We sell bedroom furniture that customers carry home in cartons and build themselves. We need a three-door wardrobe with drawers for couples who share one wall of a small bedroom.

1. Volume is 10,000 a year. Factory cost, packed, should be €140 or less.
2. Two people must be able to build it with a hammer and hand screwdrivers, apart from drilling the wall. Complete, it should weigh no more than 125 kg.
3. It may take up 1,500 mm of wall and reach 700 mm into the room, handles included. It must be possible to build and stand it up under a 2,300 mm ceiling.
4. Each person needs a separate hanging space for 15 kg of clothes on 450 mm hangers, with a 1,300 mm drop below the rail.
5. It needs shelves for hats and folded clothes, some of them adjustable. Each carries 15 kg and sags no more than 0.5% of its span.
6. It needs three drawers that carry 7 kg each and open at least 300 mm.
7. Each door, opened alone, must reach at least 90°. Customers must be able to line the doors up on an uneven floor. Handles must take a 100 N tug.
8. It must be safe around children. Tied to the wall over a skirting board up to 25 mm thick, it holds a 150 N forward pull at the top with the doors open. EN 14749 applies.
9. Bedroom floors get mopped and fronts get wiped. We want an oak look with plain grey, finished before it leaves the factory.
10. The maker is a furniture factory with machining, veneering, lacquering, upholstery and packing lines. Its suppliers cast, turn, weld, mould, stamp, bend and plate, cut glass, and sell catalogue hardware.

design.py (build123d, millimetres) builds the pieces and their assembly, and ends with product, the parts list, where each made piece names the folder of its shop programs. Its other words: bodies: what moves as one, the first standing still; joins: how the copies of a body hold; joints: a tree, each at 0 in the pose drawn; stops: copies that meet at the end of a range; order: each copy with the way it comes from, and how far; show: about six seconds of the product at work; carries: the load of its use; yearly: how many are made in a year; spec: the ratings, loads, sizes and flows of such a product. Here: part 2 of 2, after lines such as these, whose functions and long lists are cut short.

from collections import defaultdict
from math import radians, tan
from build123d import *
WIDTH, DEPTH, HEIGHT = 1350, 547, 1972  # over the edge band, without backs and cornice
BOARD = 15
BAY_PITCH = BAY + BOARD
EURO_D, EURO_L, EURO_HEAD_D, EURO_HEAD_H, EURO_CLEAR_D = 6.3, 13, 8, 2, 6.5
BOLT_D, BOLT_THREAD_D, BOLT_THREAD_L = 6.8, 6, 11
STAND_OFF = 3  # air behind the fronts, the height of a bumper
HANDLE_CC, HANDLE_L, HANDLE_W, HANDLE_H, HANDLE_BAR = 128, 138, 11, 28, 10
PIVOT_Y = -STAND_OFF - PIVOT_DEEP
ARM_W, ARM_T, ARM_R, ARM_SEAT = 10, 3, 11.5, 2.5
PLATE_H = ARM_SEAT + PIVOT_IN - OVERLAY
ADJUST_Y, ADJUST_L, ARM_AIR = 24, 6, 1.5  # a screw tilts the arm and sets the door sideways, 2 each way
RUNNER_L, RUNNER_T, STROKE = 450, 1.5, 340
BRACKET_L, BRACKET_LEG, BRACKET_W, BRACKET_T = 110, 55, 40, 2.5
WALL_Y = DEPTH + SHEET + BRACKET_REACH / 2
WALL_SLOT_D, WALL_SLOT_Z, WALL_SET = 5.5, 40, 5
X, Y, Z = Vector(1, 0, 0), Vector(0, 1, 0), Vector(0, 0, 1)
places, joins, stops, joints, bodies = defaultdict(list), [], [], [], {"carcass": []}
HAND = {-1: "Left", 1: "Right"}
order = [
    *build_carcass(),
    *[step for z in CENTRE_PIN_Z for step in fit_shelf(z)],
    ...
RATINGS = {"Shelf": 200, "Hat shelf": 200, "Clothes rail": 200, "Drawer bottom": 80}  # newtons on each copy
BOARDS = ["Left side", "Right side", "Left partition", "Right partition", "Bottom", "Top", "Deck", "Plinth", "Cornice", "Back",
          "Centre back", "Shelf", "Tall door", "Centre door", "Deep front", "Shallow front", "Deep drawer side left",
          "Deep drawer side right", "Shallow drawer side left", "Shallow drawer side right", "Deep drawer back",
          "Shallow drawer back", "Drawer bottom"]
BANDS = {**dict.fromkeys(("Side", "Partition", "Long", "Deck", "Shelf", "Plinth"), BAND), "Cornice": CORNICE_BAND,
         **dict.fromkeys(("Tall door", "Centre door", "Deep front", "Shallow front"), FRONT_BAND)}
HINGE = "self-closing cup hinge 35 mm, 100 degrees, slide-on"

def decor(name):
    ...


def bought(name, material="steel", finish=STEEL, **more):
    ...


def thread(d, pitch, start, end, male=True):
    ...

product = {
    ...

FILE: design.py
    "pieces": {
        **{name: {"folder": name.lower().replace(" ", "_"), "finish": decor(name),
                  "material": "particleboard" if name in ("Left side", "Right side") else "MDF"} for name in BOARDS},
        "Hat shelf": {"folder": "deck", "material": "MDF", "finish": "oak"},
        "Handle": {"folder": "handle", "material": "ABS", "finish": "chrome"},
        "Clothes rail": {"folder": "clothes_rail", "material": "mild steel S235", "finish": "chrome"},
        "Rail support": {"folder": "rail_support", "material": "PA6", "finish": "grey plastic"},
        **{name + " band": bought(f"ABS edge band {t} mm, off the roll", "ABS", decor(name)) for name, t in BANDS.items()},
        "Hinge cup": bought(HINGE, grams=30),
        "Hinge arm": bought(HINGE, grams=25, threads=thread(4, 0.7, [ARM_SEAT + ARM_T, ADJUST_Y - PIVOT_Y, 0],
                                                            [ARM_SEAT, ADJUST_Y - PIVOT_Y, 0], male=False)),
        "Hinge plate": bought(f"hinge cross plate, {PLATE_H:g} mm high", grams=15,
                              threads=thread(4, 0.7, [0, 0, PLATE_H - ARM_AIR], [0, 0, 0], male=False)),
        **{f"{side} {member}": bought(f"self-closing roller drawer slide 450 mm, 25 kg, {side.lower()}", finish="white paint", grams=150)
           for side in HAND.values() for member in ("runner", "slider")},
        "Cam": bought("cam lock 15 mm for 15 mm board", "zinc", grams=6),
        "Drawer cam": bought("cam lock 15 mm for 12 mm board", "zinc", grams=5),
        "Cam bolt": bought("cam lock bolt 34 mm for a 5 mm hole", grams=8,
                           threads=thread(BOLT_THREAD_D, -2, [0, 0, 0], [-BOLT_THREAD_L, 0, 0])),
        "Dowel": bought("fluted dowel 8 x 30", "beech", "beech", grams=1),
        "Shelf pin": bought("shelf support 5 mm, ribbed, with collar", grams=3),
        "Bumper": {"bought": "FOOT 10x3"},
        "Anti-tip bracket": bought("slotted angle bracket 110 x 55 x 40 x 2.5", grams=115),
        "Washer": {"bought": "ISO7089 M6"},
        "Back clip": bought("back panel clip, round, 20 mm", "PP", "grey plastic", grams=1),
        "Nail": bought("wire nail 1.6 x 25, flat head", grams=0.4),
        "Adjusting screw": bought("slotted set screw M4 x 6, flat point", grams=0.5,
                                  threads=thread(4, 0.7, [0, 0, 0], [0, 0, -ADJUST_L])),
        "Euro screw": bought("euro screw 6.3 x 13", grams=3, threads=thread(EURO_D, -2, [0, 0, 0], [0, 0, -EURO_L])),
        "Handle screw": {"bought": "TAPPING 3.9x38"},
        "Clamp screw": {"bought": "ISO7045 M4x10"},
        "Short screw": {"bought": "WOOD 3.5x15"},
        "Long screw": {"bought": "WOOD 3.5x30"},
    },
    "bodies": bodies,
    "joins": joins,
    "joints": joints,
    "stops": stops,
    "order": order,
    "carries": [{"on": [f"{name}-{i + 1}" for i in range(len(places[name]))], "newtons": len(places[name]) * newtons}
                for name, newtons in RATINGS.items()],
    "show": [
        {"move": {"left door": 95, "right door": 95}, "seconds": 1.5},
        {"move": {"centre door": 90, "bottom drawer": STROKE, "middle drawer": 230, "top drawer": 120}, "seconds": 1.5},
        {"move": {"centre door": 0, "bottom drawer": 0, "middle drawer": 0, "top drawer": 0}, "seconds": 1.5},
        {"move": {"left door": 0, "right door": 0}, "seconds": 1.5},
    ],
    # It stands on the floor but must be tied to the wall: untied, with the doors open, it tips at under 10 degrees.
    "spec": {"size": [WIDTH, WALL_Y + STAND_OFF + BOARD + HANDLE_H, HEIGHT + BRACKET_LEG],  # with handles and wall brackets
             "loads": [{"on": "Anti-tip bracket-1", "newtons": 100, "way": Y, "at": [-BAY_PITCH, WALL_Y, HEIGHT + WALL_SLOT_Z]}]},
}
